We sell screw-together toys for children of three and up, and want a take-apart transforming robot toy for next season. The set comes as a toy car and a small robot, standing side by side, and the child rebuilds the two into one large robot.

1. Every rebuild is done with our existing toy drill and screwdriver. Their cross bit is 9 mm across, with blades 1.9 mm thick and 5.5 mm long, on a shank 12 mm thick with 50 mm free. A child puts about 0.3 N m on it.
2. The large robot stands 270 to 330 mm to the top of its head, is no more than 240 mm wide, and weighs no more than 600 g.
3. Head, shoulders, elbows, hips and knees move by hand and stay where they are put. Elbows bend at least 80 degrees, hips 80 degrees forward, knees 50 degrees.
4. A fist carries a 65 g accessory with the arm held out level, and the robot still stands.
5. Posing a limb must not undo its fastening.
6. The car rolls freely on a table and clears it by at least 2 mm.
7. No large piece is left without a use when the large robot is built.
8. No batteries or electrics in the figures.
9. Toy safety to ASTM F963 for three years and up. A pull of 67 N in any direction must free no part, and the set must survive drops of 0.9 m on to a hard floor.
10. Volume is 100,000 sets a year.
11. Cost aim is 6 US dollars a set ex works, without tools, box and moulds. Hand work and the number of moulds should be kept down.

The designer's answer:

## Two toys that add up to a third

Car and small robot stand side by side, so each needs its own trunk. The large robot needs only one. I use the car's chassis, because it already has the seats for nose and cabin. Its four wheel axles also serve as shoulders and hips. The nose becomes the chest, the cabin goes on the back, and the doors become forearm guards. The wheels go to shoulders and calves. Head, arms, thighs and feet come from the small robot.

| Choice | Taken | Alternative | Why it loses |
|---|---|---|---|
| Second trunk | hooked into a fist as a shield | stacked behind the first | takes the cabin's place |
| Wheel diameter | 40 mm | 36 mm | the underside lies 17.5 mm from the axle line, so only 0.5 mm of clearance is left |
| Play thread | screw into a trapped nut | thread moulded into each piece | most threads would lie across the mould's pull |
| Holding a pose | friction under the screw head | click teeth | teeth and springs at every joint, where friction already holds |

## What the arm asks of a screw

The elbow is 32 mm from the shoulder and the hole in the fist 69.5 mm further. I put the accessory's centre 30 mm beyond that. It needs 0.065 × 9.81 × 0.131 = 0.08 N m at the shoulder. The arm itself, about 60 g at 50 mm, adds 0.03, which makes 0.11 N m.

The child's 0.3 N m loses about 0.1 to drag in the nut. With dry friction of 0.33, the clamp is 0.2 / (0.0004 + 0.33 × 0.0083) = 64 N. The arm rubs on the trunk at a mean radius of 8.8 mm and under the screw head at 4.7 mm. That holds 0.33 × 64 × 0.0135 = 0.29 N m. The hip rubs further out, at about 12 mm, and holds 0.35 N m. A raised leg of about 90 g at 100 mm needs 0.09.

## Why a turning arm doesn't undo its screw

A moving arm drags on the head with 0.33 × 64 × 0.0047 = 0.10 N m. The thread alone resists only 0.05, so the screw would creep out. Two details are meant to prevent this:

- Three ribs in the nut's bore press on the thread's crests by 0.04 mm. Their drag, estimated at 0.1 N m, brings the resistance to 0.15.
- The head bears on a 10.4 mm face instead of its full 13.5 mm hexagon, which lowers the drag.

Three lengths cover every joint but the elbow. The short screw is 30 mm, because the far side of the cabin's nut lies 28 mm under its head. The calf screw is 40 mm: on the small robot its nut ends 31.8 mm under the head. The long one is 79 mm and runs through wheel post, arm and axle to a nut that ends 64.8 mm down.

## Hollow axles for wheels and limbs

Every axle and wheel post is 11.6 mm across with an 8.4 mm bore. The screw seats on the end of the post, so it clamps the post and leaves the wheel about 1 mm of end play. A limb's socket rings both halves of the trunk's axle and helps to keep them shut.

Lugs in sectors set the ranges: neck 90 degrees each way, elbow 0 to 90, hip 30 back and 90 forward, knee 0 to 60. Shoulders and guards turn all round. The elbow isn't part of the screw game. A steel screw squeezes its fork on a 6 mm tongue, and about 20 N there holds the accessory.

## A shin that hangs on one side

The red shin armour reaches the knee with one cheek, on the outer side, so that the knee drum stays in view. A sideways push at the foot therefore bends a narrow neck. A strut under the cheek closes that neck into a triangle. The black shin has a spigot and a key pin 19 mm below it. The pin locks it to the armour, and on the small robot it passes under the knee drum.

## Mouldings for 100,000 sets

At this volume everything but the steel screws is injection moulded. ABS takes drops better than polystyrene, and it cements and stakes well.

| Pieces | Material | Process and what it asks |
|---|---|---|
| Trunks, head, limbs | ABS | two-part moulds split at the seam; walls 1.3 to 1.5 mm, mostly 0.5 to 1 degree of draft |
| Chest, cabin, guards | ABS | open shells, moulded in one pull |
| Shin armour, feet, struts | ABS | side cores for seats, uprights and hooks |
| Wheels and backs | ABS | moulded along the axis, backs cemented on |
| Play screws | ABS | cavity split along the axis, side core for the cross |
| Nuts | PA6 | two core pins meet along one turn of thread |
| Lamp bar, mask, ears, abdomen trim | ABS | moulded, then sprayed silver |
| Grilles, visor | ABS | moulded in their own colour |
| 26 + 6 tapping screws, 2.3 × 8 and 2.3 × 6 | steel | bought |

The cost aim decides the shape of the arms. Upper arms, shoulder armour, ears and the backs of the hands are symmetrical enough to serve both sides when turned round. That leaves 45 kinds of moulding instead of 51. Most of the trim is held by pegs that a hot punch heads over, without screws.

## From factory bench to playroom

1. Stake the abdomen trim to the trunk's front. Lay in all nine nuts, then close the empty back over them and screw it shut.
2. Stake lamp bar and grilles into the chest, and mask and visor into the head. Close the head round the ears.
3. Close thighs, forearms and upper arms round their nuts, strut hooks, fists and elbow tongues. Cement the shoulder armour round the arm's stump. Screw the shin covers to the feet, fold the shin armour's tab hot over its nut, cement the wheels' backs in, and close the second trunk round its five nuts.
4. Put chest and cabin on the trunk, then legs, arms, wheels, guards and head, all with play screws.

The child works only on step 4. There is no wiring.

## Check against the brief

| Target | Verdict |
|---|---|
| Tool | met: the recess narrows from 9.6 × 2.4 to 9.2 × 2.0 mm, for a 9 × 1.9 mm bit; the deepest head lies 23.5 mm down a 17.6 mm well, for a 12 mm shank with 50 free |
| Height and width | met: 300 mm, within 270 to 330; about 210 mm over the guards' screw heads, under 240 |
| Mass | estimated at 430 g, perhaps 500; to be weighed |
| Ranges | met: 90, 90 and 60 degrees against 80, 80 and 50, but a level leg needs the arm lifted out of its way |
| Poses stay put | shoulder and hip hold by calculation; neck, elbow and knee to be tested |
| 65 g held level | shoulder 0.29 against 0.11 N m by calculation; elbow and long-term clamp to be tested |
| Stands with it | met: 65 g × 87 mm ahead of the toes, against about 430 g × 37 mm behind them with the arm raised |
| Screws stay tight | 0.15 against 0.10 N m; to be tested, as it rests on the ribs |
| Car rolls and clears the table | met: 20 − 17.5 − 0.2 = 2.3 mm with the wheels' play, against 2; tight screws leave them about 1 mm of end play |
| No large piece left over | met on the large robot: the second trunk is its shield, the rest is built in |
| No electrics | met: only plastic and steel screws |
| ASTM F963 | not shown yet: edges, points, hinge gaps and heavy metals to be tested |
| 67 N pull, drops | open: knee stop and armour neck must be strengthened first, then to be tested |
| Volume | moulding suits 100,000 sets; cycle times to be tested |
| Cost | not costed; turned-round halves, staking and the simple nut serve it, but material, press time and hand work must be summed against 6 US dollars |

Weak spots:

- **Knee stop.** 67 N fore and aft at the sole gives 7.1 N m on one lug, about 900 N on 13.5 mm², or 67 MPa. ABS yields at about 42, so the stop will bruise. A second lug opposite, not in the model yet, must halve that. The screw should still hold the leg on, which the pull test has to show.
- **Armour neck.** The same force sideways is estimated to give 32 to 36 MPa, and 45 at one corner. That is over the yield, so the corner must be rounded or thickened.
- **Spare armour.** The two shin armours have no place on the car or the small robot. Whether they may lie loose in the box is still to be asked of the buyer.
- **Small parts.** A loose short screw fits the small-parts cylinder, so the box needs the warning.

design.py (build123d, millimetres) builds the pieces and their assembly, and ends with product, the parts list, where each made piece names the folder of its shop programs. Its other words: bodies: what moves as one, the first standing still; joins: how the copies of a body hold; joints: a tree, each at 0 in the pose drawn; stops: copies that meet at the end of a range; order: each copy with the way it comes from, and how far; show: about six seconds of the product at work; beside: lies by the product; yearly: how many are made in a year; spec: the ratings, loads, sizes and flows of such a product; tools: tool points with their payload. Part 1 of 3:

FILE: design.py
"""Take-apart transforming robot toy in its large form, with the small robot's trunk beside it. The same pieces build a car and a small robot."""
import math
from functools import cache

from build123d import *


# ---------------------------------------------------------------- sizes
# x runs from the robot's middle to its left side, y to its back, z up. Limbs are drawn for the left side.
# Outlines are (x, z) on FRONT, whose heights run forward, (y, z) on SIDE and (x, y) on PLAN.
# Steps are (height, inset): how far an outline has drawn in at that height, all round or edge by edge; 0 is draft alone.
FRONT, SIDE, PLAN = Plane.XZ, Plane.YZ, Plane.XY
WALL, COVER, RIB = 1.5, 1.3, 1.2  # COVER: walls that carry no joint
DRAFT = math.tan(math.radians(1))
EDGE, LINE, LINE_DEPTH, PLAY, FAR = 0.7, 0.9, 0.4, 0.2, 70

# Axes
HIP_Z, SHOULDER_Z, NECK_Z = 153, 232, 258
KNEE_Y, KNEE_Z, CALF_Y, CALF_Z = -9, 106, 2, 68.5
UPPER_ARM, GUARD_AT = 32, (-27, 1)
NECK_TURN, RIGHT_RAISE, LEFT_RAISE, RIGHT_BEND, LEFT_BEND, GUARD_TILT = 4, 30, 60, 39, 45, 12
NECK_RANGE, ELBOW_RANGE, HIP_RANGE, KNEE_RANGE = (-90, 90), (0, 90), (-30, 90), (0, 60)  # shoulders and guards turn all round

# Play screws: 8 mm, right-handed. A small face under the head keeps the drag of a turning limb low
HEAD_AF, HEAD_H, CROSS, CROSS_DEPTH = 13.5, 8, (9.6, 2.4), 6
THREAD_D, ROOT_D, PITCH, SHORT_L, CALF_L, LONG_L, LONG_THREAD = 8, 6.2, 2.5, 30, 40, 79, 50
SCREW_RIDGE = [(2.9, -0.82), (THREAD_D / 2, -0.38), (THREAD_D / 2, 0.38), (2.9, 0.82)]
WASHER_FACE, THREAD_START, BORE_D = (10.4, 0.3), 1.2, 8.4
# A square nut has one turn of thread, which two core pins form between them. It goes into its pocket any way round, and floats there
NUT_W, NUT_H, NUT_BORE, NUT_ARC, NUT_CORNER, LEAD_IN = 12.4, 6, 8.5, 345, 1.2, 0.5
NUT_RIDGE, FLANK_PLAY = [(4.45, -0.9), (3.3, -0.44), (3.3, 0.44), (4.45, 0.9)], 0.13
DRAG_RIBS, DRAG_RIB_W, DRAG = 3, 1, 0.04  # ribs in its bore press on the screw's crests, so that a turning limb doesn't undo the screw
POCKET_W, POCKET_H, NUT_SEAT = NUT_W + 0.3, NUT_H + 0.3, 2  # NUT_SEAT: the wall that a screw draws its nut against
SQUEEZE = 0.04  # every tight head presses into its seat, and is drawn so at knees and guards only
# A joint's spigot runs in a socket, and its lug (reach, width) in a sector that ends the range
SPIGOT_D, SPIGOT_L, SHORT_SPIGOT_L, SOCKET_D, END_PLAY, LUG = 11.6, 3.5, 2.3, 11.9, 0.3, (9.8, 6)
KNEE_NUT_DEPTH, NECK_NUT_DEPTH = (length + END_PLAY + WALL + 0.2 for length in (SPIGOT_L, SHORT_SPIGOT_L))  # from a socket's mouth to its nut
# Shoulders and hips are hollow axles on the trunk. A limb's socket rings both halves of one; on the car a wheel runs there
AXLE_L, HIP_COLLAR_D, HIP_COLLAR_L, HIP_LUG, HIP_LUGS = 9.3, 15.6, 4.5, (12, 6), (-90, 90)
# Tapping screws 2.3 x 8 and 2.3 x 6, with their seats behind the seam and their bosses; pegs
TAP_D, TAP_L, TAP_SEAT, SHORT_TAP_L, SHORT_TAP_SEAT, TAP_HEAD = 2.3, 8, 3.3, 6, 2.8, (4.4, 1.9)
PILOT_D, BOSS_D, BOSS_LIP, WELL_D, PEG_D = 1.9, 5, 1.5, 5, 2.8
STAKE_D, STAKE_H = 5, 1.3  # the head that a hot punch forms on a trim piece's peg, inside its shell

# Trunk, the car's chassis; from the hip axis. Its front is the car's underside: all of it keeps 2.5 mm inside the wheels
TRUNK_X, TRUNK_FRONT, TRUNK_BACK, HIP_X, NOSE_BOSS = 28.5, 13, 22, 22.5, 17
TRUNK = [(0, 6), (13, 13), (26, 25), (TRUNK_X, 31), (TRUNK_X, 94), (25, 99)]
TRUNK_STEPS = {1: [(9.5, 0), (TRUNK_FRONT, 2.8)], -1: [(18, 0), (TRUNK_BACK, 3.5)]}
PELVIS_R, PELVIS_END_R, PELVIS_X, PELVIS_FLAT, HIP_BOSS_R, NECK_BOSS_R = 18.5, 16, 19.5, 3.5, 14, 12  # PELVIS_FLAT: the front's centre, behind the seam
SHOULDER_BOSS_D, SHOULDER_BOSS_H = 22, 0.5
NOSE_Z, ROOF_Z, DOOR_Z, DOOR_BOSS_D, DOOR_BOSS_X, DOOR_SEAT = 77, 52, 39, 19, 29, 31.7
TOP_SCREW, WAIST_SCREW, PELVIS_SCREW, TRUNK_TAP_SEAT = (18, 92), (10, 26), (7.5, -11.5), 3.5  # a pair of each
TRUNK_RIBS = [([(19.2, 91.8), (28, 91.8)], RIB), ([(19.6, 86.2), (18.6, 90.6)], 2), ([(13.4, 7), (10.4, 24.2)], RIB)]  # each with its width
SPINE = [(0.9, 26), (1.8, 45), (3.5, 45.5), (3.6, 54), (6.5, 60.5)]
SPINE_LINES, SPINE_RIDGE = (48.5, 51.5, 54.5, 57.5), [(0.45, 27), (0.7, 44)]
PELVIS_VEE = [(-13, 13.3), (0, 6.6), (13, 13.3)]
PELVIS_LINES = [[(15.5, 10.5), (12.5, 7), (12.5, 1), (9, -0.6), (9, -4.2), (4.4, -8.5), (1.4, -14.5)], [(17, 6), (15.6, 5), (15.6, -1), (12.5, -3),
        (12.5, -7), (8, -13.5)]]
# Abdomen trim: bolts are (x, z, radius, height)
RIB_PANEL, RIB_PANEL_H = [(2.5, 23.6), (4.4, 21), (13, 25), (15, 44.8), (18.2, 51), (18.2, 60.5), (8.8, 60.5), (5.4, 55)], 3
RIB_SLOTS, RIB_PITCH, RIB_SLANT = 8, 4.8, 0.5
TOP_BOLT, LOW_BOLT, MID_BOLT = (22.4, 56.5, 5.3, 3.2), (18.8, 22, 3.8, 3.2), (0, 14.5, 5, 3.2)
TRIM_PEGS = [(0, 15), (21, 56.5), (-21, 56.5)]

# Small robot's trunk, which is also the large robot's shield; from the hip axis. Its pelvis is the chassis's
SMALL_X, SMALL_NECK, SMALL_BACK, SMALL_WAIST_BACK = 34, 101, PELVIS_R, 2.5
SMALL_CHEST = [(6, 57.5), (21, 60), (SMALL_X, 67), (SMALL_X, 93), (29, 99)]
SMALL_CHEST_STEPS = {1: [(9, 0), (17, (0, 2, 2, 5, 3, 3, 3, 5, 2, 2))], -1: [(14, 0), (SMALL_BACK, 3.5)]}
SMALL_WAIST, SMALL_WAIST_STEPS = [(17, 8), (20.5, 30), (21, 52), (18, 63)], {1: [(12, 0), (19.5, (5, 5, 5, 0, 5, 5, 5, 2))], -1: [(SMALL_WAIST_BACK, 0)]}
SMALL_PROW, SMALL_PROW_STEPS = [(13.4, -17), (13.4, 24), (23, 64), (25.5, 98)], [(17, 0), (33, (4, 4, 4, 0, 4, 4, 4, 4))]
SMALL_PROFILE = [(3, -22), (-15, -22), (-21.5, -7), (-24, 22), (-30, 64), (-15, 104), (3, 104)]
SMALL_BANDS = [([(18.6, 95), (15.4, 69), (8, 63), (-8, 63), (-15.4, 69), (-18.6, 95)], 4.2), ([(11.6, 58.5), (3.4, 25), (-3.4, 25), (-11.6, 58.5)], 4.2),
               ([(15.5, 87), (10, 79), (-10, 79), (-15.5, 87)], 2.2), ([(9.4, 78.5), (10.4, 67)], 1.8), ([(-9.4, 78.5), (-10.4, 67)], 1.8),
               ([(0, 78.5), (0, 64)], 1.8)]  # raised bands, each with its width
SMALL_GEM, SMALL_GROIN_LINE = [(2.4, 33), (5.4, 53), (2.6, 58)], [(0, -14), (0, 0)]
SMALL_CHEST_SCREW, SMALL_CHEST_JOINT = (14, 67), 14  # under the prow, the bosses meet so far in front of the seam
HOOK_W, HOOK_ARM, HOOK_TIP, HOOK_FRONT = 6.6, (53.5, 58), 44.5, 10.2  # fits the hole in a fist
SHIELD_AT = (175, -10)  # where it lies on its back beside the robot

# Chest, the car's nose; from the shoulder axis. Rows: z in the middle and at the corner, the corner's x and y, y in the middle
NOSE_ROWS = [(-19, -19, 35.2, -23, -35), (-13, -7.5, 36, -28.5, -41.5), (-11.5, -6, 36, -26.5, -38), (3, 3, 36.4, -31.5, -41.5), (12, 12, 36.6, -33, -42.5),
             (21, 21, 36.6, -28.5, -40.5), (34, 34, 34, -12, -24)]
NOSE_BOTTOM, NOSE_BACK, NOSE_FLARE, NOSE_WALL = -17.4, 11, 3, 2.3
BONNET_ROWS = [(-46, 19.5, 19.6), (-27, 22.6, 24), (-8, 24.5, 27), (12, 25.7, 28.8)]  # y, height in the middle and of the wings
WHEEL_ARCH, ARCH_LIP = [(-23.5, -20), (-19.4, -4), (-13.4, 7.4), (-4.6, 15.6), (4, 19), (13, 19.6)], (2.4, 0.8)  # lip: width, height
CUP_D, CUP_FRONT, INSET, NOSE_SEAT = 17.6, 43, 1.2, 29.5
NOSE_TUBE_D = 23.2  # stands on the trunk's front or, on the car, on its neck
LAMP_BAR, LAMPS, LAMP_Z, LAMP_D = [(0, 12.4), (31, 13), (33, 16.6), (33, 19), (0, 18.2)], (23, 29), 16.1, 4.4
LAMP_VEE, LAMP_LINES = [(0, 13.4), (9, 15), (11, 17.4), (0, 15.8)], (13.5, 16, 18.5)
GRILLE, GRILLE_BARS = [(10.2, -8.6), (26.6, -7.2), (26.6, -5.6), (22, 4.6), (20, 6.6), (8.6, 7), (11.4, 2), (11.8, -3)], (-5.2, -2.3, 0.6, 3.5)
LAMP_PEG, GRILLE_PEG = (12, 15.5, 36.6), (19, -1, 33.4)  # x, z and the seat of the staked head
LOUVRES = (14, 17, 20, 23, 26)

# Cabin; from the shoulder axis. On the car its rim lies over the nose and the doors. Rows: z, half width, height over the rim
CABIN_RIM = 28.3
DECK_ROWS = [(33, 30, 3.4), (13, 33.5, 7.4), (-7, 35.6, 10), (-27, 36, 11.5), (-47, 36.3, 13), (-67, 36.6, 15), (-88, 37, 16.5)]
ROOF_ROWS = [(7, 25.5, 5), (-7, 29.5, 17.5), (-21, 31, 24), (-35, 31.5, 24.6), (-49, 31, 22.4), (-63, 30, 17.4), (-77, 28, 9)]
CABIN_PLAN = [(45, -95), (45, -8), (27.6, -2.8), (26, 26), (0, 31.5)]  # the bonnet lies between the nose's wings
TAIL_Y, TAIL, TAIL_STEPS = 34, [(43, -107), (43, -79)], [(9, 0), (12, 2.5)]
CABIN_SILL = [(10, -56), (CABIN_RIM - 1, -66), (TAIL_Y, -78)]
# Two keels and two cross ribs stand on the trunk's back, and carry the tail with four braces
KEEL, KEEL_FRONT, KEEL_END, CROSS_RIBS = 1, 12.5, -59, [(-9, 23), (-53, 21)]  # cross ribs: z, half width of the foot
TAIL_BRACES = [[(10, -53.4), (33.6, -80), (33.6, -96)], [(35.8, -53.4), (10, -84)]]
TAIL_FIN, FIN_X = [(34, -79.5), (43, -80), (48, -92), (58, -103), (51, -109), (34, -111)], (40.4, 43.6)
RING_AT, RING_D, RING_HOLE, RING_DEPTH, RING_FLOOR, ROOF_SEAT = (25.5, -104), 24, 12.4, 8, 2, 42
WINDOWS = [[(21, -1), (0, 1), (-21, -1), (-20, -15), (0, -14), (20, -15)], [(17, -45), (-17, -45), (-19, -62), (19, -62)]]
SIDE_WINDOWS = [[(24.4, -4), (23.4, -18), (23.6, -35), (29.4, -28), (28.6, -10)], [(23.6, -39), (23.4, -52), (28, -48), (29.2, -33)]]
BONNET_LINES = [(11, 4), (12.6, 18)]

# Head; from the neck seat. Rows: z, half width, half depth
HELMET_ROWS = [(1.5, 15.6, 17.6), (8.5, 17.2, 19.8), (15, 17.9, 20.6), (21.5, 18, 20.8), (28, 17.5, 20.8), (34.5, 15.6, 18.2), (41, 12, 13.5)]
COLLAR_R, COLLAR_H, HELMET_TOP, CROWN_R, CROWN_Z, NECK_SEAT = 16.5, 2.6, 40, 11, 42, 10.5
CREST, CREST_X = [(0, 27.9), (-24.6, 28.3), (-22.5, 34), (-17.5, 40.2), (-11, 41.6), (0, 41.8)], 6
CREST_LINES, FACE_SEAT = (30.2, 32.2, 34.2, 36.2, 38.2), 13
MASK = [(9.4, 3.5), (10.4, 16), (13, 22.8), (6, 20.9)]  # the chin ends a wall's thickness over the collar
MASK_PROFILE, MASK_X, MASK_SWEEP = [(0, 2), (-25.6, 2), (-25.6, 6.4), (-24.4, 8.2), (-25, 17), (-22.3, 21), (-22.3, 24), (0, 24)], 5.8, 1.15
VISOR, VISOR_FRONT = [(6, 21), (13.2, 23), (12.6, 27.3), (6.4, 27.6)], 22
TEMPLE, CHEEK_LINE = [(8, 30), (14.5, 29.5), (13, 35.5), (8, 37.5)], [(15.6, 22), (15.6, 15), (13.6, 10.5), (11.8, 9.5)]
EAR_Z, EAR_DISC = 20, [(0, 17), (9.2, 17), (9, 19.2), (6.6, 20.6), (5, 20.8), (4.4, 21.8), (0, 22)]
ANTENNA_NOTCHES, ANTENNA_W, EAR_SEAT = [(19.2, 32), (17.9, 35), (16.6, 37.6)], 5, 18.1
ANTENNA = [(EAR_SEAT, 24), (20.2, 24), (19, 33), (15, 40.6), (12.7, 40.6), (14.1, 38), (16, 34.4), (17.2, 31), (EAR_SEAT, 29)]
EAR_NECK, EAR_FLANGE, EAR_TAB_W = 3.2, (14.5, 16.1, 7), 6  # the helmet's halves close round the neck, over the flange (from, to, height)
MASK_PEG, VISOR_PEG = (0, 16.5), (0, 24.4)
HEAD_SCREWS = [(-12.4, 12.5), (12.4, 12.5)]

# Thigh; from the hip axis
THIGH_X, THIGH_R, THIGH_FRONT, KNEE_X, HIP_WELL_D = 34.5, 19.5, 21.5, 47.2, 18.5
THIGH_STEPS = {1: [(10.5, 0.2), (14.5, 2), (18, 6)], -1: [(9, 0.2), (12, 3)]}
THIGH_SHAPE = [(20, 25), (20, -13.4), (28.5, -17), (28.5, -32), (24, -35), (24, -50), (45, -50), (45, -34.5), (47, -31), (54, -21), (54, -2),
               (50.5, 12), (35, 24.6)]  # the upper corner is cut so that the shoulder armour swings past it
DRUM_R, DRUM_END, DRUM_FLUTES = 14.7, 14.5, 14
DRUM_PAD = [(25.5, -3.5), (THIGH_X, -5), (43.8, -3.5), (43.8, 5.5), (THIGH_X, 7), (25.5, 5.5)]
RAM_AT, RAM = (-3, -21.6), [(0, 16), (2, 16), (2.2, 20.3), (5.5, 20.5), (8.4, 25), (8.8, 31), (0, 31)]
THIGH_VENT, THIGH_VENT_RIBS = [(41, -16), (55, -9), (55, -37), (41, -30)], (-18.3, -22.3, -26.3)
THIGH_RIVETS, THIGH_LINE = [(-11, -11.5), (3, -14.5), (-8, -17.5), (8, -11), (-3, -20)], [(-13.5, -5), (-12.5, -8.5), (-3, -13), (6, -9.5), (11, -5.5)]
THIGH_SCREWS = [(10.6, -13), (-8, -30.8)]
BOSS_TIES = [[(9.6, -11.6), (5.6, -6.8)], [(11.6, -14.2), (17, -21)], [(-6.6, -31.4), (12, -36)], [(-9.6, -30.2), (-24, -26)]]
HUB_RIBS = [[(-24, 8), (0, 0), (24, 4)], [(0, 0), (0, 24)]]  # from the hip's hub to the walls
THIGH_RIBS = [[(-15.4, -41), (-15.4, -24), (-7, -7)], [(-1.8, -41), (0.5, -9.6)]]  # from the knee's nut to the hip's well
STRUT_TOP, STRUT_FOOT, STRUT_COILS = (9.4, 5.6), (-28.5, 4.9), (-2, -19, 5)
STRUT_TABS, TAB_W, TAB_HOOK = (-3, -20), 3, 2.2  # hooked behind the thigh's wall, and shut in by its other half

# Shin armour, which only the large robot wears; from the knee axis
SHIN_RIM, CHEEK_X, SHIN_X, CHEEK_R, KNEE_SEAT, KNEE_CUP_D, KNEE_CUP_FLOOR = 8, KNEE_X, 53.4, 15.5, 53, 22.6, 49.8
KNEE_RIM = 57  # only the cup's rim stands out so far, as a whole cheek of that width would sink
SHIN_PANEL = [(17.6, -66), (SHIN_X - 0.4, -66), (SHIN_X - 0.4, -13.6), (33, -13.6), (33, -29), (17.6, -29)]
SHIN_FACE = ((-22, -13.6), (-25, -57))
SHIN_BAND = [(17.2, -71.5), (40, -71.5), (60, -69), (60, -28.6), (49.2, -28.6), (42, -55.3), (17.2, -57)]
SHIN_BAND_STEPS = [(9, 0), (17.5, (0, 0, 5.5, 0, 0, 0, 0)), (19.8, (4.5, 4.5, 7.5, 0.8, 0.8, 0.8, 0.8))]
SHIN_FLARE, SHIN_FLARE_STEPS = [(54, -52.5), (63.8, -50), (64, -29), (54, -29)], [(3.5, 0), (9, (0, 4.6, 0, 0))]
SHIN_VENTS = [((40.2, -27.2), (10.6, 17), 5, 0), ((30, -46.2), (12.6, 19.4), 5, 90)]  # middle, size, bars, turn
CALF_PAD_R, HOUSING_WALL = 11, 1.6  # the black shin's seat and the calf nut's housing
KEY_DROP, KEY_D = 19, 5  # the pin that keys the black shin to the armour; on the small robot it passes under the knee drum
WEB_X, KEEPER = 51, (7, 4.6)  # the side web's inner face; the tab that is folded hot over the calf nut (width, length)
# Under the cheek, a strut down to the nut's housing makes a closed triangle of the armour's neck
NECK_STRUT = [(47.6, -8), (52, -8), (52, -30), (50.6, -30), (50.6, -19.5), (48.6, -19.5), (45.4, -30), (43, -30), (47.6, -15.4)]

# Foot and black shin; from the floor
FOOT_X, ANKLE_X, SHIN_SEAM, SHIN_OUT, EYE_R = 38, 53.7, 59, 64.5, 11
SOLE, SOLE_STEPS = [(13.5, -40), (16.5, -22), (22, -13), (22.6, 26), (17.5, 61), (11, 67)], [(4.5, 0), (12, 3.6)]
TOE, TOE_STEPS = [(14.2, -44.5), (17, -21), (13, -12)], [(3.8, 0), (14.2, (5, 2, 2, 2, 5, 11.5))]
# Rows: y, half width, height
INSTEP_ROWS = [(-32, 13.5, 16), (-20, 16.5, 23.5), (-8, 19, 28), (4, 19.6, 30), (16, 20, 31), (28, 19.6, 29.5), (40, 18, 24.5), (52, 16, 14)]
FLANK = [(21, -12, 3), (16, -22, 3), (12, -32, 3), (8, -32, 3), (8, -10, 3),
         (15.4, -21.6, 8), (11, -29.5, 14.8), (8, -29.5, 14.8), (12.4, -24, 17.4), (8, -24, 17.4)]
ANKLE_BLOCK, ANKLE_BLOCK_STEPS = [(12.6, 1), (24, -8), (32, -8), (32, 27), (14, 27)], [(19, (2.6, 1, 1, 1, 1.6)), (22.5, (4.6, 3, 2, 3, 4.4))]
GUSSET = [(40, 5), (57, 5), (57, 42), (40, 23)]
INSTEP_PANEL = [(8.6, -27.5), (9.4, -6), (7, 14)]
INSTEP_BLOCKS = [[(-7, -26), (-1, -26), (-1, -22), (-7, -22)], [(1, -26), (7, -26), (7, -19), (4, -19), (1, -23)],
                 [(-7.4, -20), (-2, -20), (2, -15), (2, -8), (-7.4, -8)], [(4.4, -16.5), (7.6, -16.5), (7.6, -3), (4.4, -6)],
                 [(-7, -5), (2, -5), (5, 0), (5, 10), (-5.5, 10)]]
HEEL_LINES = (33.5, 38, 42.5)
SHIN = [(-11, 13.5), (12, 13.5), (27, 18), (32, 27), (26, 46), (12.4, 71.5), (-8.8, 69), (-12, 50)]
SHIN_LINES = [[(4, 45), (18, 33.5), (-4, 32), (2.5, 43)], [(6, 41), (6, 33.5)], [(11, 38.5), (12, 34)], [(25, 28), (20, 21.5), (-4, 20)],
              [(20, 27.5), (16, 24.5), (-4, 24)], [(-7, 36), (-7, 50), (-4, 54)], [(20, 42), (15, 51)]]
SHIN_NOTCHES = (32, 36.5, 41, 45.5)
SHIN_SCREWS = [(14, 45), (-3.5, 44)]

# Wheel; from its inner face
WHEEL_R, WHEEL_W, TREADS, WHEEL_DISH, WHEEL_WELL_R = 20, 19, 14, (12.6, 16.6), 8.8
WHEEL_BORE, WHEEL_HUB, POST_L, TYRE_WALL = 12, 8.6, 9, 1.7  # the post is longer than the hub, so that the wheel stays free
CALF_WHEEL_X, ARM_WHEEL_X = 65, 76.3

# Upper arm; from the shoulder axis, hanging
ARM_X, BARREL_R, HUB_X, FORK_R, TONGUE_W = 66, 12, 74, 9, 6
BICEPS_ROWS = [(-33, 7.6, 8), (-26, 10, 8.6), (-19, 12.8, 9.2), (-12, 14.8, 9.6), (-5, 14, 9.2), (2, 11.5, 8)]  # z, half depth, half width
STUMP, STUMP_STEPS, STUMP_GROOVE = [(7, 3), (7, 31)], [(5, 0), (6, 1)], 17
STUMP_SCREW, ELBOW_PIN_D, ELBOW_LUG, ELBOW_LUG_H = (0, 24.5), 6, (7.2, 3.6), 2.5
CHEEK_RIBS = [(-12, 7), (0, 0), (12, 7)]
BRACE_ENDS = [(BARREL_R, -7), (7.5, 11.5)]  # ribs from the screw's tube to the roots of biceps and stump
# Shoulder armour
PAULDRON_SIDE = [(0, -9), (-17.2, -9), (-20.6, 17), (-20.4, 25), (-10, 58), (-6, 64), (0, 64)]
TOWER = [(40.8, 46), (46, 8), (50, -4), (54, -8), (61, -7), (70, 20), (66, 43), (54, 60), (45, 61), (40.8, 55)]
TOWER_STEPS = [(10, 0), (22, (3.5, 1.5, 0.8, 0, 0, 0, 0, 0, 3.6, 4))]
WING, WING_STEPS = [(52, 21.3), (87, 21.3), (88.5, 25), (76, 41), (52, 43.5)], [(5, 0), (22, (0, 5, 4, 3, 0))]
SKIRT, SKIRT_STEPS = [(56, 1), (73.4, 2), (75.4, 15), (75.7, 28), (56, 28)], [(22, 0)]
PAULDRON_BOLT, PAULDRON_PAD = (55.5, 31, 7.2, 25), [(48, 45), (51.5, 42.5), (56, 44.5), (54, 54), (51, 57), (46.5, 55.5)]
PAULDRON_TAB = [(50.5, -3.4), (54.4, -7), (60, -6.2), (61.5, 3), (59, 9), (61, 17), (57, 22), (50, 20), (53.5, 10), (49.5, 5)]
PAULDRON_LINES = [[(57, -5.5), (57.6, 3.5), (55.6, 9.5), (57.6, 16), (54.5, 20)], [(64, 32), (73, 32), (76, 28)]]
LOUVRE, LOUVRE_BARS = [(63, 2.2), (72.4, 3), (74.4, 15), (74.6, 19.6), (68, 19)], (5.6, 9, 12.4, 15.8)
PAULDRON_INSET = [(46.4, 19.5), (48.8, 17), (49.2, 9.5), (48.2, 7)]
PAULDRON_PEGS = [(50, 51), (68, 34.6)]

# Forearm and fist; from the elbow axis, pointing forward
FOREARM_X, WRIST_Y, GUARD_SEAT, GUARD_SOCKET = 69, -52, 95, 2.5
FOREARM = [(-9.6, -7), (-9.6, 3), (-17, 15), (-28, 18.5), (-41, 16.5), (WRIST_Y, 10), (WRIST_Y, -10), (-42, -16.5), (-25, -19.5), (-14, -15)]
FOREARM_STEPS = {1: [(7, 0), (12.5, (1, 2.5, 3.5, 3.5, 3.5, 1.5, 3.5, 3.5, 3.5, 2.5)), (16, (4.5, 5.5, 7, 7, 7, 5, 7, 7, 7, 5.5))],
                 -1: [(7, 0), (11.5, (1, 2.5, 3, 3, 3, 1.5, 3, 3, 3, 2.5)), (13.6, (4, 5, 6, 6, 6, 4.5, 6, 6, 6, 5))]}
FOREARM_PADS = [([(-18, 9), (-19.5, 18.5), (-29, 20.6), (-39, 19), (-41, 9)], [(6, 0), (10, 2.2)]),
                ([(-21.5, 12), (-22.5, 21), (-29, 22.4), (-35, 21.4), (-36, 12)], [(4, 0), (6.5, 1.6)]),
                ([(-33, -8), (-33, -19), (-43, -17.8), (-50, -13), (-50, -8)], [(3, 0), (5, 1.2)])]
WRIST_RIBS = [(-43.5, 15), (-46.5, 13.2), (-49.5, 11.5)]
SIDE_PAD = [(-14.5, -4), (-14.5, 8.5), (-45, 6), (-45, -5)]
SIDE_PAD_STEPS = [(14.6, 0), (15.2, 0.8), (20.4, (2.2, 2, 18.5, 2))]  # high at the elbow only, so that a hanging arm passes the thigh
SIDE_LINES, POST_FINS = [[(-30, 13.5), (-30, 7.8)], [(-38, 12.6), (-38, 7.2)], [(-27, -6), (-27, -13)]], (9.6, 1.4, 4.6)  # fins: reach, width, height
FOREARM_SCREWS = [(-17.6, -8.4), (-40, -9.4)]
TONGUE_NECK = [(0, -8.2), (0, 8.2), (-13.6, 8.2), (-10.8, 3.4), (-10.8, -6.6), (-11.6, -8.2)]
TONGUE_RIBS = [[(-12, 7.2), (-23, 4.2)], [(-9, 0), (-21.9, 0.6)], [(-9, -7), (-14.8, -8)], [(-19.6, -6.2), (-23.4, -2.6)]]
FIST_X, FINGER, FIST_HOLE, FIST_SCREW = 72, 5.6, (-69.5, 9, 7), (-60, 0)
FIST_ROWS = {1: [(0, -81, 12.4), (2, -80.8, 12.3), (11.5, -73.5, 11.6), (12.5, -71, 10.6)],
             -1: [(0, -81, 12.4), (10, -80.7, 12.2), (12.5, -76.5, 10.6)]}  # from the seam: height, knuckles, half height
WRIST = [(-56, 5.5), (-50.2, 5.5), (-50.2, 7.6), (-48, 7.6)]
THUMB, THUMB_STEPS = [(-57, 7), (-58, 14), (-62, 17), (-71, 17), (-73, 13), (-73, 7)], [(12.5, 0), (15, 2)]
HAND_PLATE = [(-55, -9.8), (-55, 9.8), (-69, 9.8), (-69, -9.8)]

# Guard, the car's door; from its screw. Rows: y, then x at the heights of GUARD_LEVELS. Its top edge curls in no further than the shoulder wheel's face
GUARD_LEVELS, GUARD_ROWS = (-19, 0, 13, 30), [(-42, 104, 106, 106, 102), (-2, 101, 103, 102.4, 98.8), (38, 99.6, 101, 100.8, 98.8)]
GUARD_FRONT_ARCH, GUARD_NOSE = [(-12, -15.7), (-14, -1), (-21, 12), (-37.5, 21)], [(-34, 24), (-33, 27.4)]
GUARD_TOP, GUARD_REAR_ARCH, GUARD_RIM = [(-33, 27.4), (-3, 24), (24, 27.2)], [(27.5, 21.5), (17.6, 4), (20.5, -15.5)], 3
GUARD_HANDLE, GUARD_CREASE, GUARD_CORNER = [(-17, 17.5), (-9, 17.5)], [(-15, 11.8), (6, 12.6), (19, 21)], 1.2


# ---------------------------------------------------------------- forms
def both(half):
    """A symmetric outline from its right half."""
    return half + [(-u, v) for u, v in reversed(half) if u]


def flipped(points):
    return [(-u, v) for u, v in reversed(points)]


def moved(points, du, dv=0):
    return [(u + du, v + dv) for u, v in points]


def oblong(u0, u1, v0, v1):
    return [(u0, v0), (u1, v0), (u1, v1), (u0, v1)]


def hexagon(at, r):
    return [(at[0] + r * math.sin(k * math.pi / 3), at[1] + r * math.cos(k * math.pi / 3)) for k in range(6)]


def inset(points, by):
    """The outline with its edges moved inward, all alike or edge by edge."""
    edges = list(zip(points, points[1:] + points[:1]))
    turn = math.copysign(1, sum(p[0] * q[1] - q[0] * p[1] for p, q in edges))
    lines = []
    for (p, q), d in zip(edges, by if isinstance(by, tuple) else [by] * len(edges)):
        a, b = turn * (p[1] - q[1]) / math.dist(p, q), turn * (q[0] - p[0]) / math.dist(p, q)
        lines.append((a, b, a * p[0] + b * p[1] + d))
    return [((c * e - b * f) / (a * e - b * d), (a * f - c * d) / (a * e - b * d)) for (a, b, c), (d, e, f) in zip(lines[-1:] + lines, lines)]


def stroke(points, width=LINE):
    """The outline of a line of that width."""
    ways = [(Vector(q) - Vector(p)).normalized() for p, q in zip(points, points[1:])]
    sides = [(a + b).cross(Vector(0, 0, 1)) * (width / 2 / (1 + a.dot(b))) for a, b in zip(ways[:1] + ways, ways + ways[-1:])]
    return [(u + s.X, v + s.Y) for (u, v), s in zip(points, sides)] + [(u - s.X, v - s.Y) for (u, v), s in zip(points, sides)][::-1]


def tiers(plane, rows):
    """A flat-faced loft through (height, outline) rows."""
    rings = [[plane.from_local_coords((u, v, h)) for u, v in points] for h, points in rows]
    walls = [[a[k - 1], a[k], b[k], b[k - 1]] for a, b in zip(rings, rings[1:]) for k in range(len(a))]
    return Solid(Shell([Face(Wire.make_polygon(corners)) for corners in (rings[0], *walls, rings[-1])])).fix()


def prism(plane, points, start, end, draft=0.0):
    return tiers(plane, [(start, points), (end, inset(points, abs(end - start) * draft))])


def lozenge(plane, points, depth, draft=DRAFT):
    """A prism with draft both ways from the parting plane."""
    far = inset(points, depth * draft)
    return tiers(plane, [(-depth, far), (0, points), (depth, far)])


def softened(solid, plane, radius=EDGE):
    """The solid with its edges rounded, but for those of its rim in the plane."""
    return solid.fillet(radius, [e for e in solid.edges() if abs(plane.to_local_coords(e @ 0.5).Z) > 0.01])


def mound(plane, points, steps, way=1, wall=0.0, edge=EDGE):
    """A bevelled body that stands on the plane; with wall, the room inside it."""
    rows = [(0, (wall,) * len(points))]
    for k, (high, by) in enumerate(steps, 1):
        (low, before), last = rows[-1], k == len(steps)
        high, more = high - (wall if last else wall / 2), wall / 2 if last else wall
        rows.append((high, tuple(max(b + more, a + (high - low) * DRAFT) for a, b in zip(before, by if isinstance(by, tuple) else [by] * len(points)))))
    solid = tiers(plane, [(way * h, inset(points, by)) for h, by in rows]).clean()
    return softened(solid, plane, edge) if edge and not wall else solid


def turned(plane, at, profile, bows=()):
    """A (radius, height) profile revolved about the plane's normal through at; the points numbered in bows lie on arcs."""
    axis = Axis(plane.from_local_coords(at), plane.z_dir)
    with BuildPart() as body:
        with BuildSketch(Plane(axis.position, x_dir=plane.y_dir, z_dir=plane.x_dir)):
            with BuildLine():
                for k, point in enumerate(profile):
                    if k in bows:
                        ThreePointArc(profile[k - 1], point, profile[k + 1])
                    elif k - 1 not in bows:
                        Line(profile[k - 1], point)
            make_face()
        revolve(axis=axis)
    return body.part


def pin(plane, at, d, start, end, draft=DRAFT):
    """A round pin, d across at its start, that narrows toward its end; a negative draft widens it."""
    return turned(plane, at, [(0, start), (d / 2, start), (d / 2 - abs(end - start) * draft, end), (0, end)])


def tube(plane, at, bore, d, start, end):
    """A boss that is d across at its free start and thickens toward its root."""
    grow = abs(end - start) * DRAFT
    return turned(plane, at, [(bore / 2, start), (d / 2, start), (d / 2 + grow, end), (bore / 2 - 0.6 * grow, end)])


def joined(first, *others, less=(), within=()):
    with BuildPart() as body:
        add(first)
        for other in others:
            add(other)
        for other in within:
            add(other, mode=Mode.INTERSECT)
        for other in less:
            add(other, mode=Mode.SUBTRACT)
    return body.part


def roofed(solid, plane, start, end):
    """A solid that lies across the pull of a front or back half, with draft on its two ends along the plane's normal."""
    start, end = sorted((start, end))
    return joined(solid, within=[lozenge(FRONT, oblong(start, end, -FAR, 2 * FAR) if plane == SIDE else oblong(-FAR, FAR, start, end), 30)])


def barrel(plane, at, d, start, end):
    return roofed(pin(plane, at, d, min(start, end) - 1, max(start, end) + 1, 0), plane, start, end)


def hull(plane, rows, way, wall=0.0, full=0.57):
    """A smooth half body on the plane, lofted along the plane's second axis through (place, half width, height) rows."""
    sections = []
    for k, (v, half, high) in enumerate(rows):
        a, b = rows[max(k - 1, 0)], rows[min(k + 1, len(rows) - 1)]
        half, high = (size - wall * math.hypot(1, (b[i] - a[i]) / (b[0] - a[0])) for i, size in ((1, half), (2, high)))
        corners = [(half, 0), (half - 0.04 * high, full * high), (full * half, high), (0, high)]
        quarters = [Edge.make_bezier(*(plane.from_local_coords((s * u, v, way * h)) for u, h in corners[::s])) for s in (1, -1)]
        sections.append(Wire([*quarters, Edge.make_line(quarters[1] @ 1, quarters[0] @ 0)]))
    return Solid.make_loft(sections)


def raised(skin, plane, way, outlines, height, start=1.0):
    """Pads that follow the skin."""
    return joined(skin.moved(Pos(plane.z_dir * way * height)), within=[[prism(plane, points, way * start, way * FAR) for points in outlines]])


def sunk(skin, plane, way, outlines, depth=LINE_DEPTH, start=1.0):
    """Cutters for lines and panels that follow the skin."""
    return joined([prism(plane, points, way * start, way * FAR) for points in outlines], less=[skin.moved(Pos(plane.z_dir * -way * depth))])


def coil(plane, start, end, rods, coil_r, first, last, count):
    """A false spring on its rod, half round on the plane. rods: the radii before and behind the coils, which lie between first and last along it."""
    way = plane.from_local_coords(end) - plane.from_local_coords(start)
    along, pitch = Plane(plane.from_local_coords(start), x_dir=way.cross(plane.z_dir), z_dir=way), (last - first) / count
    root = coil_r - 0.33 * pitch
    rings = [point for k in range(count) for point in ((root, first + k * pitch), (coil_r, first + (k + 0.5) * pitch))]
    profile = [(0, 0), (rods[0], 0), (rods[0], first - 0.2), *rings, (root, last), (rods[1], last + 0.2), (rods[1], way.length), (0, way.length)]
    with BuildPart() as spring:
        add(turned(along, (0, 0), profile, range(4, 4 + 2 * count, 2)).rotate(Axis(along.origin, along.z_dir), 90))
        split(bisect_by=plane)
    return spring.part


def dome(plane, at, r, start, rim, top):
    """A stud with a spherical crown."""
    half = math.atan2(top - rim, r)
    ball = r / math.sin(2 * half)
    return turned(plane, at, [(0, start), (r, start), (r, rim), (ball * math.sin(half), top - ball * (1 - math.cos(half))), (0, top)], [3])


def false_bolt(plane, at, r, start, end):
    """A hexagon head with a domed middle."""
    head = tiers(plane, [(start, hexagon(at, r)), (end - 0.6, hexagon(at, r - 0.2)), (end, hexagon(at, r - 0.9))])
    return joined(head, dome(plane, at, r / 2, end - 0.5, end + 0.1, end + 0.8))


def mirrored(piece):
    with BuildPart() as other:
        add(mirror(piece, Plane.YZ, mode=Mode.PRIVATE))
    return other.part


# ---------------------------------------------------------------- fastenings and joints
def screw_well(plane, at, way, seat):
    """The room for a tapping screw's head and shank, and for the lip of the boss that it goes into."""
    lip, shank = BOSS_D / 2 + PLAY / 2, TAP_D / 2 + 0.15
    steps = [(0, -1), (lip, -1), (lip, BOSS_LIP), (shank, BOSS_LIP), (shank, seat), (WELL_D / 2, seat), (WELL_D / 2 + 40 * DRAFT, 40), (0, 40)]
    return turned(plane, at, [(r, way * h) for r, h in steps])


def boss_lip(plane, at, way):
    r = BOSS_D / 2 - PLAY / 2
    steps = [(PILOT_D / 2, 0), (r, 0), (r, 0.3 - BOSS_LIP), (BOSS_D / 2 - 0.3, -BOSS_LIP), (PILOT_D / 2, -BOSS_LIP)]
    return turned(plane, at, [(r, way * h) for r, h in steps])


def half_shell(skin, room, plane, way, screws=(), wells=False, inside=(), props=(), seat=TAP_SEAT):
    """The half on that side of the plane, with its inner ribs and its screw bosses: pilots, or wells for the heads. props reach across the plane."""
    with BuildPart() as hollow:
        add(room)
        for rib in (*inside, *props):
            add(rib, mode=Mode.SUBTRACT)
        for at in screws:
            add(pin(plane, at, WELL_D + 2 * RIB, -way, way * 40, -DRAFT) if wells else tube(plane, at, PILOT_D, BOSS_D, -way, way * 40), mode=Mode.SUBTRACT)
    with BuildPart() as half:
        add(skin)
        add(hollow.part, mode=Mode.SUBTRACT)
        split(bisect_by=plane, keep=Keep.TOP if way > 0 else Keep.BOTTOM)
        for prop in props:
            add(prop.solid().split(plane, Keep.BOTTOM if way > 0 else Keep.TOP))
        for at in screws:
            if wells:
                add(screw_well(plane, at, way, seat), mode=Mode.SUBTRACT)
            else:
                add(boss_lip(plane, at, way))
    return half.part


def spigot(plane, at, start, end, angles, d=SPIGOT_D, lug=LUG):
    """A joint's spigot with its stop lugs, which point along the angles."""
    way = math.copysign(1, end - start)
    with BuildPart() as body:
        with BuildSketch(plane.offset(start)):
            with Locations(at):
                for angle in angles:
                    Rectangle(2 * lug[0], lug[1], rotation=angle, align=(Align.MIN, Align.CENTER))
                Circle(lug[0], mode=Mode.INTERSECT)
        extrude(amount=end - start)
        add(turned(plane, at, [(0, start), (d / 2, start), (d / 2, end - 0.4 * way), (d / 2 - 0.4, end), (0, end)]))
    return body.part


def socket(plane, at, start, end, angles, d=SOCKET_D, lug=LUG, draft=0.0):
    """The room for a spigot whose lug swings between the two angles, from its floor at start."""
    reach, side, (first, last) = lug[0] + 0.4, lug[1] / 2 + 0.01, sorted(angles)
    corners = [(first, 1, -side), (first, 2 * reach, -side), *((first + (last - first) * k / 4, 2 * reach, 0) for k in (1, 2, 3)), (last, 2 * reach, side),
               (last, 1, side)]
    fan = moved([(0, 0), *(tuple(Vector(u, v).rotate(Axis.Z, angle))[:2] for angle, u, v in corners)], *at)
    sector = joined(prism(plane, fan, start, end, -draft), within=[pin(plane, at, 2 * reach, start, end, -draft)])
    return joined(pin(plane, at, d, start, end, -draft), sector)


def seam_cage(plane, face, across, depth=NUT_SEAT, plate=0.0):
    """Walls that trap a nut on the seam of front and back halves, behind a face on the plane's normal. plate: the half width of a socket's backing."""
    out, half = math.copysign(1, face), POCKET_W / 2
    nose, slot = face - out * depth, oblong(-half, half, 0, POCKET_H)
    placed = lambda points: [(nose - out * w, across + u) if plane == SIDE else (across + u, nose - w) for u, w in points]
    floors = [prism(FRONT, placed(oblong(-RIB / 2, RIB / 2, -1, POCKET_H + 1)), way * half, way * 30, -0.01) for way in (1, -1)]
    pocket = joined(lozenge(FRONT, inset(placed(slot), -0.01 * half), 25, 0.01), less=floors)
    walls = [oblong(-half - COVER, half + COVER, 0.5 - depth, POCKET_H + COVER)] + [oblong(-plate, plate, -depth - 1, 0.8)] * bool(plate)
    return joined(*(lozenge(FRONT, placed(wall), 30, -0.01) for wall in walls), less=[pocket])


def square(at, half):
    return moved(oblong(-half, half, -half, half), *at)


def nut_well(plane, at, nose, way):
    """A pocket for a nut that goes in along the pull: its block, and the room for the nut. way leads from the nut's seat to its back."""
    return (prism(plane, square(at, POCKET_W / 2 + RIB + 0.1), nose + way * NUT_H, nose - way * 15, -DRAFT),
            prism(plane, square(at, POCKET_W / 2), nose, nose + way * (NUT_H + 2), -DRAFT))


def nut_prop(plane, at, nose, way, root):
    """The tube on the other half that ends behind such a nut, and keeps it in its pocket."""
    return tube(plane, at, BORE_D + 0.6, BORE_D + 0.6 + 2 * RIB, nose + way * POCKET_H, root)


def nut_tower(plane, at, top, root):
    """A square tube that holds a nut up to its seat on the other half, on two ledges."""
    way, half = math.copysign(1, root - top), POCKET_W / 2 + 0.04
    ledges = [prism(plane, moved(oblong(s * (BORE_D / 2 + 0.5), s * 8, -RIB / 2, RIB / 2), *at), top + way * (POCKET_H - PLAY), root + way, -0.01) for s in (1, -1)]
    return joined(prism(plane, square(at, half + RIB), top, root, -0.009), less=[joined(prism(plane, square(at, half), top, root + way, 0.009), less=ledges)])


def neck_socket(plane, at, face):
    """Takes the spigot of the head or of the nose."""
    return socket(plane, at, face - SHORT_SPIGOT_L - END_PLAY - (plane == PLAN), face + 2, [a - 90 for a in NECK_RANGE])


def axle(z, side, root, end):
    """A hollow post on the seam, with a lead-in at its end; the bore is cut with its nut's."""
    r = SPIGOT_D / 2
    profile = [(0, root - 1), (r, root - 1), (r, end - LEAD_IN), (r - 2 * LEAD_IN, end + LEAD_IN), (0, end + LEAD_IN)]
    return roofed(turned(SIDE, (0, z), [(u, side * x) for u, x in profile]), SIDE, side * (root - 2), side * end)


def axle_socket(mouth, end):
    """The room in a limb for an axle that ends there, from its lead-in at the mouth."""
    r, floor = SOCKET_D / 2, end + PLAY
    return turned(SIDE, (0, 0), [(0, mouth - 1), (r + 0.1 + LEAD_IN, mouth - 1), (r + 0.1 + LEAD_IN, mouth), (r + 0.1, mouth + LEAD_IN), (r, floor), (0, floor)])


def stud(at, root, seat, staked):
    """A trim piece's peg through a wall that ends at seat: with the head that is formed on it there, or as it is moulded."""
    r, crown = STAKE_D / 2, STAKE_D / 2 - 0.6
    if staked:
        return turned(FRONT, at, [(0, root), (PEG_D / 2, root), (PEG_D / 2, seat), (r, seat), (crown, seat - STAKE_H), (0, seat - STAKE_H)])
    tail = STAKE_H * (r * r + r * crown + crown * crown) / 3 / (PEG_D / 2) ** 2
    return turned(FRONT, at, [(0, root), (PEG_D / 2, root), (PEG_D / 2, seat), (PEG_D / 2 - 0.05, seat - tail), (0, seat - tail)])


def ridge(section, turns):
    with BuildPart() as thread:
        with BuildSketch(Plane.XZ):
            Polygon(*section, align=None)
        sweep(path=Edge.make_helix(PITCH, PITCH * turns, section[0][0]), is_frenet=True)
    return thread.part


def cross_recess():
    with BuildPart() as cross:
        with BuildSketch(PLAN.offset(HEAD_H)):
            Rectangle(*CROSS)
            Rectangle(*CROSS, rotation=90)
        extrude(amount=-CROSS_DEPTH, taper=2)
    return cross.part


@cache
def screw_blank(length):
    """A play screw without its cross."""
    threaded = min(length - 2 * PITCH, LONG_THREAD)
    tip = ROOT_D / 2
    with BuildPart() as screw:
        with BuildSketch(PLAN.offset(-1)):
            RegularPolygon(HEAD_AF / 2, 6, major_radius=False)
        extrude(amount=HEAD_H + 1)
        fillet(screw.edges().filter_by(Axis.Z), 1.2)
        fillet(screw.edges().group_by(Axis.Z)[-1], 0.9)
        add(lozenge(FRONT, oblong(-20, 20, WASHER_FACE[1], 20), 10), mode=Mode.INTERSECT)
        add(barrel(PLAN, (0, 0), WASHER_FACE[0], 0, 2))
        add(turned(PLAN, (0, 0), [(0, 1), (tip, 1), (tip, 0.4 - length), (tip - 0.4, -length), (0, -length)]))
        with Locations([(0, 0, THREAD_START - length + k * PITCH) for k in range(int(threaded // PITCH))]):
            add(ridge(SCREW_RIDGE, 1))
    return screw.part


def play_screw(length):
    with BuildPart() as screw:
        add(screw_blank(length))
        add(cross_recess(), mode=Mode.SUBTRACT)
    return screw.part


def make_short_screw():
    return play_screw(SHORT_L)


def make_calf_screw():
    return play_screw(CALF_L)


def make_long_screw():
    return play_screw(LONG_L)


def make_nut():
    """Its seat lies in z = 0, and its thread passes +x half way through."""
    r = NUT_BORE / 2
    with BuildPart() as nut:
        with BuildSketch():
            RectangleRounded(NUT_W, NUT_W, NUT_CORNER)
        extrude(amount=-NUT_H, taper=1)
        add(turned(PLAN, (0, 0), [(0, 1), (r + LEAD_IN, 1), (r + LEAD_IN, 0), (r, -LEAD_IN), (r, LEAD_IN - NUT_H), (r + LEAD_IN, -NUT_H), (r + LEAD_IN, -NUT_H - 1),
                                  (0, -NUT_H - 1)]), mode=Mode.SUBTRACT)
        with Locations(Pos(0, 0, -NUT_H / 2 - PITCH * NUT_ARC / 720) * Rot(0, 0, -NUT_ARC / 2)):
            add(ridge(NUT_RIDGE, NUT_ARC / 360))
        crest = THREAD_D / 2 - DRAG
        with PolarLocations(0, DRAG_RIBS):
            add(prism(FRONT, [(r + 0.3, -LEAD_IN), (crest, -1.3), (crest, 1.3 - NUT_H), (r + 0.3, LEAD_IN - NUT_H)], -DRAG_RIB_W / 2, DRAG_RIB_W / 2))
    return nut.part


def tapping_screw(length):
    with BuildPart() as screw:
        r, h = TAP_HEAD[0] / 2, TAP_HEAD[1]
        add(turned(PLAN, (0, 0), [(0, -length), (0.2, -length), (TAP_D / 2, 0.8 * TAP_D - length), (TAP_D / 2, 0), (r, 0), (r, 0.55 * h),
                                  (0.65 * r, h), (0, h)]))
        with BuildSketch(PLAN.offset(h)):
            Rectangle(TAP_D, 0.5)
            Rectangle(0.5, TAP_D)
        extrude(amount=-1.1, mode=Mode.SUBTRACT)
    return screw.part


def make_tapping_screw():
    return tapping_screw(TAP_L)


def make_short_tapping_screw():
    return tapping_screw(SHORT_TAP_L)


# ---------------------------------------------------------------- trunk, chest and cabin
ARM_Z, NECK_H = SHOULDER_Z - HIP_Z, NECK_Z - HIP_Z
HIP_SHOULDER = HIP_X + HIP_COLLAR_L
HIP_END, SHOULDER_X, SMALL_SHOULDER_X = HIP_SHOULDER + AXLE_L, TRUNK_X + SHOULDER_BOSS_H, SMALL_X + SHOULDER_BOSS_H
HIP_SEAT = HIP_END + PLAY + WALL + 0.3
TRUNK_SCREWS, SMALL_SCREWS, PROW_SCREWS = ([(s * x, z) for x, z in pairs for s in (-1, 1)]
                                           for pairs in ((TOP_SCREW, WAIST_SCREW, PELVIS_SCREW), (TOP_SCREW, PELVIS_SCREW), (SMALL_CHEST_SCREW,)))


@cache
def pelvis(way, wall=0.0):
    """The barrel between the hips, as the front (1) or the back (-1) half has it."""
    x, centre = PELVIS_X - wall, PELVIS_FLAT * (way > 0)
    end, middle = (math.hypot(r - wall, centre) for r in (PELVIS_END_R, PELVIS_R))
    return roofed(turned(SIDE, (centre, 0), [(0, -x - 1), (end, -x - 1), (middle, 0), (end, x + 1), (0, x + 1)], [2]), SIDE, -x, x)


def limb_seats(flank, neck):
    """The bosses and axles that either trunk has for hips, shoulders and neck. The hip's two lugs lie on the seam, so that a stop presses it shut."""
    seats = [barrel(PLAN, (0, 0), 2 * NECK_BOSS_R, neck - 10, neck),
             roofed(spigot(SIDE, (0, 0), -HIP_SHOULDER - 1, HIP_SHOULDER + 1, HIP_LUGS, HIP_COLLAR_D, HIP_LUG), SIDE, -HIP_SHOULDER, HIP_SHOULDER)]
    for s in (1, -1):
        face = flank + SHOULDER_BOSS_H
        seats += [barrel(SIDE, (0, 0), 2 * HIP_BOSS_R, s * (PELVIS_X - 1), s * HIP_X), axle(0, s, HIP_SHOULDER, HIP_END),
                  barrel(SIDE, (0, ARM_Z), SHOULDER_BOSS_D, s * (flank - 2), s * face), axle(ARM_Z, s, face, face + AXLE_L)]
    return seats


def limb_rooms(way, neck):
    return [pelvis(way, WALL), barrel(PLAN, (0, 0), 2 * (NECK_BOSS_R - WALL), neck - 12, neck - WALL),
            barrel(SIDE, (0, 0), 2 * (HIP_BOSS_R - WALL - 1), WALL - HIP_X, HIP_X - WALL)]


def limb_cages(flank, neck):
    return [seam_cage(PLAN, neck, 0, NECK_NUT_DEPTH, LUG[0] + 2), lozenge(FRONT, oblong(-RIB / 2, RIB / 2, -PELVIS_R, 11), 25, -0.01),
            *(seam_cage(SIDE, s * x, z) for s in (1, -1) for x, z in ((HIP_X, 0), (flank, ARM_Z)))]

def side_bore(side, face, z):
    """The way for a screw through an axle and its nut's cage."""
    return pin(SIDE, (0, z), BORE_D, side * (face - NUT_SEAT - POCKET_H - 2), side * FAR, 0)


def limb_bores(flank, neck):
    floor = neck - SHORT_SPIGOT_L - END_PLAY
    return [roofed(neck_socket(PLAN, (0, 0), neck), PLAN, floor, neck + 2), pin(PLAN, (0, 0), BORE_D, neck - NECK_NUT_DEPTH - POCKET_H - 2, neck, 0),
            *(side_bore(s, x, z) for s in (1, -1) for x, z in ((HIP_X, 0), (flank, ARM_Z)))]


def trunk_half(way):
    """The car's chassis, front (1) or back (-1). All nine nuts are laid into the front, and the back closes over them."""
    nose_at, roof_at, roof_nut = (0, NOSE_Z), (0, ROOF_Z), NUT_SEAT - TRUNK_BACK
    with BuildPart() as skin:
        add(pelvis(way))
        if way > 0:
            add(sunk(pelvis(1), FRONT, 1, [stroke(side) for line in PELVIS_LINES for side in (line, flipped(line))]), mode=Mode.SUBTRACT)
            add(raised(pelvis(1), FRONT, 1, [stroke(PELVIS_VEE, 1.6)], 1.2))
            add(prism(FRONT, both(SPINE), TRUNK_FRONT - 1, TRUNK_FRONT + 1.4, 0.1))
            add(prism(FRONT, both(SPINE_RIDGE), TRUNK_FRONT + 1, TRUNK_FRONT + 2, 0.1))
            add([prism(FRONT, oblong(-2.6, 2.6, z - LINE / 2, z + LINE / 2), TRUNK_FRONT + 1, FAR) for z in SPINE_LINES], mode=Mode.SUBTRACT)
            add(pin(FRONT, nose_at, 2 * NECK_BOSS_R + 0.2, TRUNK_FRONT - 1, NOSE_BOSS))
        add(mound(FRONT, both(TRUNK), TRUNK_STEPS[way], way))
        for seat in limb_seats(TRUNK_X, NECK_H):
            add(seat)
        for s in (1, -1):
            add([barrel(SIDE, (0, DOOR_Z), DOOR_BOSS_D, s * (TRUNK_X - 2), s * DOOR_BOSS_X), axle(DOOR_Z, s, DOOR_BOSS_X, DOOR_SEAT)])
    room = joined(mound(FRONT, both(TRUNK), TRUNK_STEPS[way], way, WALL), *limb_rooms(way, NECK_H))
    inside = limb_cages(TRUNK_X, NECK_H)
    for s in (1, -1):
        inside += [seam_cage(SIDE, s * TRUNK_X, DOOR_Z)]
        inside += [lozenge(FRONT, stroke([(s * x, z) for x, z in rib], width), 25, -0.01) for rib, width in TRUNK_RIBS]
    nose = (FRONT, nose_at, NOSE_BOSS - NECK_NUT_DEPTH, -1)
    block, pocket = nut_well(*nose)
    inside.append(block if way > 0 else pin(FRONT, roof_at, NUT_W + 6, roof_nut, -TRUNK_BACK, 0))
    prop = nut_tower(FRONT, roof_at, roof_nut + PLAY, TRUNK_FRONT) if way > 0 else nut_prop(*nose, -TRUNK_BACK)
    with BuildPart() as half:
        add(half_shell(skin.part, room, FRONT, way, TRUNK_SCREWS, way < 0, inside, [prop], TRUNK_TAP_SEAT))
        for bore in (*limb_bores(TRUNK_X, NECK_H), side_bore(1, TRUNK_X, DOOR_Z), side_bore(-1, TRUNK_X, DOOR_Z)):
            add(bore, mode=Mode.SUBTRACT)
        if way > 0:
            add([pocket, neck_socket(FRONT, nose_at, NOSE_BOSS), pin(FRONT, nose_at, BORE_D, TRUNK_FRONT - 2, FAR, 0)], mode=Mode.SUBTRACT)
            add([pin(FRONT, at, PEG_D + PLAY, TRUNK_FRONT - 2.5, FAR, 0) for at in TRIM_PEGS], mode=Mode.SUBTRACT)
        else:
            add(pin(FRONT, roof_at, BORE_D, roof_nut + 1, -FAR, -0.01), mode=Mode.SUBTRACT)
    return half.part


def make_trunk_front():
    return trunk_half(1)


def make_trunk_back():
    return trunk_half(-1)


def small_trunk_half(way):
    """The small robot's trunk, front (1) or back (-1), with five nuts on its seam. The back has the hook by which a fist carries it as a shield."""
    def body(wall):
        lobes = [mound(FRONT, both(points), steps[way], way, wall, 0) for points, steps in ((SMALL_CHEST, SMALL_CHEST_STEPS), (SMALL_WAIST, SMALL_WAIST_STEPS))]
        return joined(*lobes, *[prow(wall)] * (way > 0))

    prow = lambda wall: joined(mound(FRONT, both(SMALL_PROW), SMALL_PROW_STEPS, 1, wall, 0), within=[prism(SIDE, inset(SMALL_PROFILE, wall), -40, 40)])
    with BuildPart() as skin:
        add(body(0))
        if way > 0:
            for outline in (*(stroke(*band) for band in SMALL_BANDS), both(SMALL_GEM)):
                add(raised(prow(0), FRONT, 1, [outline], 0.7, 15))
            add(sunk(prow(0), FRONT, 1, [stroke(SMALL_GROIN_LINE)], LINE_DEPTH, 15), mode=Mode.SUBTRACT)
        add(pelvis(way))
        for seat in limb_seats(SMALL_X, SMALL_NECK):
            add(seat)
    room = joined(body(COVER), *limb_rooms(way, SMALL_NECK))
    joint = FRONT.offset(SMALL_CHEST_JOINT)
    inside = limb_cages(SMALL_X, SMALL_NECK) + [tube(joint, at, PILOT_D, BOSS_D, 0, 20) for at in PROW_SCREWS if way > 0]
    props = [pin(joint, at, WELL_D + 2 * RIB, 0, -40, -DRAFT) for at in PROW_SCREWS if way < 0]
    with BuildPart() as half:
        add(half_shell(skin.part, room, FRONT, way, SMALL_SCREWS, way < 0, inside, props, TRUNK_TAP_SEAT))
        if way > 0:
            add([boss_lip(joint, at, way) for at in PROW_SCREWS])
        else:
            add([screw_well(joint, at, way, TRUNK_TAP_SEAT) for at in PROW_SCREWS], mode=Mode.SUBTRACT)
        for bore in limb_bores(SMALL_X, SMALL_NECK):
            add(bore, mode=Mode.SUBTRACT)
        if way < 0:  # the mould's core reaches the hook through a window
            w, (low, top), back = HOOK_W / 2, HOOK_ARM, SMALL_BACK - PLAY
            add(prism(FRONT, oblong(-w - 1, w + 1, HOOK_TIP - 1, low + 0.1), 0, -SMALL_WAIST_BACK - 1), mode=Mode.SUBTRACT)
            add(tiers(FRONT, [(COVER - SMALL_WAIST_BACK, oblong(-w - 0.1, w + 0.1, low + 0.1, top + 0.7)), (-HOOK_FRONT, oblong(-w, w, low, top + 0.6))]))
            add(prism(FRONT, oblong(-w, w, HOOK_TIP, top + 0.6), -HOOK_FRONT, -back, 0.01))
            add(prism(FRONT, oblong(WALL + 0.2 - w, w - WALL - 0.2, HOOK_TIP + WALL + 0.2, top - WALL), -HOOK_FRONT - WALL, -back - 1, -DRAFT), mode=Mode.SUBTRACT)
    return half.part


def make_small_trunk_front():
    return small_trunk_half(1)


def make_small_trunk_back():
    return small_trunk_half(-1)


def make_abdomen_trim(staked=True):
    """Two ribbed panels, four false springs and five false bolts in one silver moulding."""
    back = FRONT.offset(TRUNK_FRONT)
    foot = RIB_PANEL[1]
    slats = [[(foot[0] + u, foot[1] + 2 + k * RIB_PITCH + RIB_SLANT * u + v) for u, v in oblong(-5, 20, 0, RIB_PITCH - 1.2)] for k in range(RIB_SLOTS)]
    slots = joined([prism(back, slat, RIB_PANEL_H - 0.8, 9) for slat in slats], within=[prism(back, inset(RIB_PANEL, 1.3), 0, 9)])
    with BuildPart() as trim:
        add(mound(back, RIB_PANEL, [(RIB_PANEL_H, 0)], edge=0.4))
        add(slots, mode=Mode.SUBTRACT)
        add(coil(back, TOP_BOLT[:2], LOW_BOLT[:2], (2.6, 2.1), 4, 6.8, 25, 6))
        add(coil(back, LOW_BOLT[:2], (1.9, 15.3), (1.4, 1.4), 2.5, 4.2, 14.6, 6))
        mirror(about=Plane.YZ)
        for x, z, r, h in (TOP_BOLT, LOW_BOLT, MID_BOLT):
            for at in sorted({(x, z), (-x, z)}):
                add(turned(back, at, [(0, 0), (r, 0), (r - 0.1, h - 1.3), (r - 0.6, h - 0.8), (0, h - 0.8)]))
                add(false_bolt(back, at, r - 0.9, h - 1, h + 0.5))
        add([stud(at, TRUNK_FRONT + 0.5, TRUNK_FRONT - WALL, staked) for at in TRIM_PEGS])
    return trim.part


@cache
def nose_front(back=0.0, side=0.0):
    """The nose's bowed, creased front and its flanks, set back and drawn in by so much."""
    sections = []
    for z, corner_z, x, y, tip in NOSE_ROWS:
        x, y, tip = x - side, y + back, tip + back
        rear, flank, bend, front, middle = (x + NOSE_FLARE, 20, corner_z), (x + 0.2, y + 2.5, corner_z), (x, y, corner_z), (x - 2.5, y - 1.2,
                corner_z), (0, tip, z)
        bow = (x / 2, tip + 0.12 * (y - tip), z)
        edges = []
        for s in (1, -1):
            p = [Vector(s * u, v, w) for u, v, w in (rear, flank, bend, front, bow, middle)]
            edges += [Edge.make_line(p[0], p[1]), Edge.make_bezier(*p[1:4]), Edge.make_bezier(*p[3:])]
        sections.append(Wire([*edges, Edge.make_line(edges[0] @ 0, edges[3] @ 0)]))
    return Solid.make_loft(sections, ruled=True)


def bonnet(wall=0.0):
    sections = []
    for y, middle, wing in BONNET_ROWS:
        half = [(44, -25), (44, wing - 4.5), (36, wing), (31, wing + 0.2), (28.5, middle - 0.6), (0, middle)]
        sections.append(Wire.make_polygon([(x, y + wall / 2 * (y > 0), z - wall * 1.1) for x, z in both(half)]))
    return Solid.make_loft(sections)
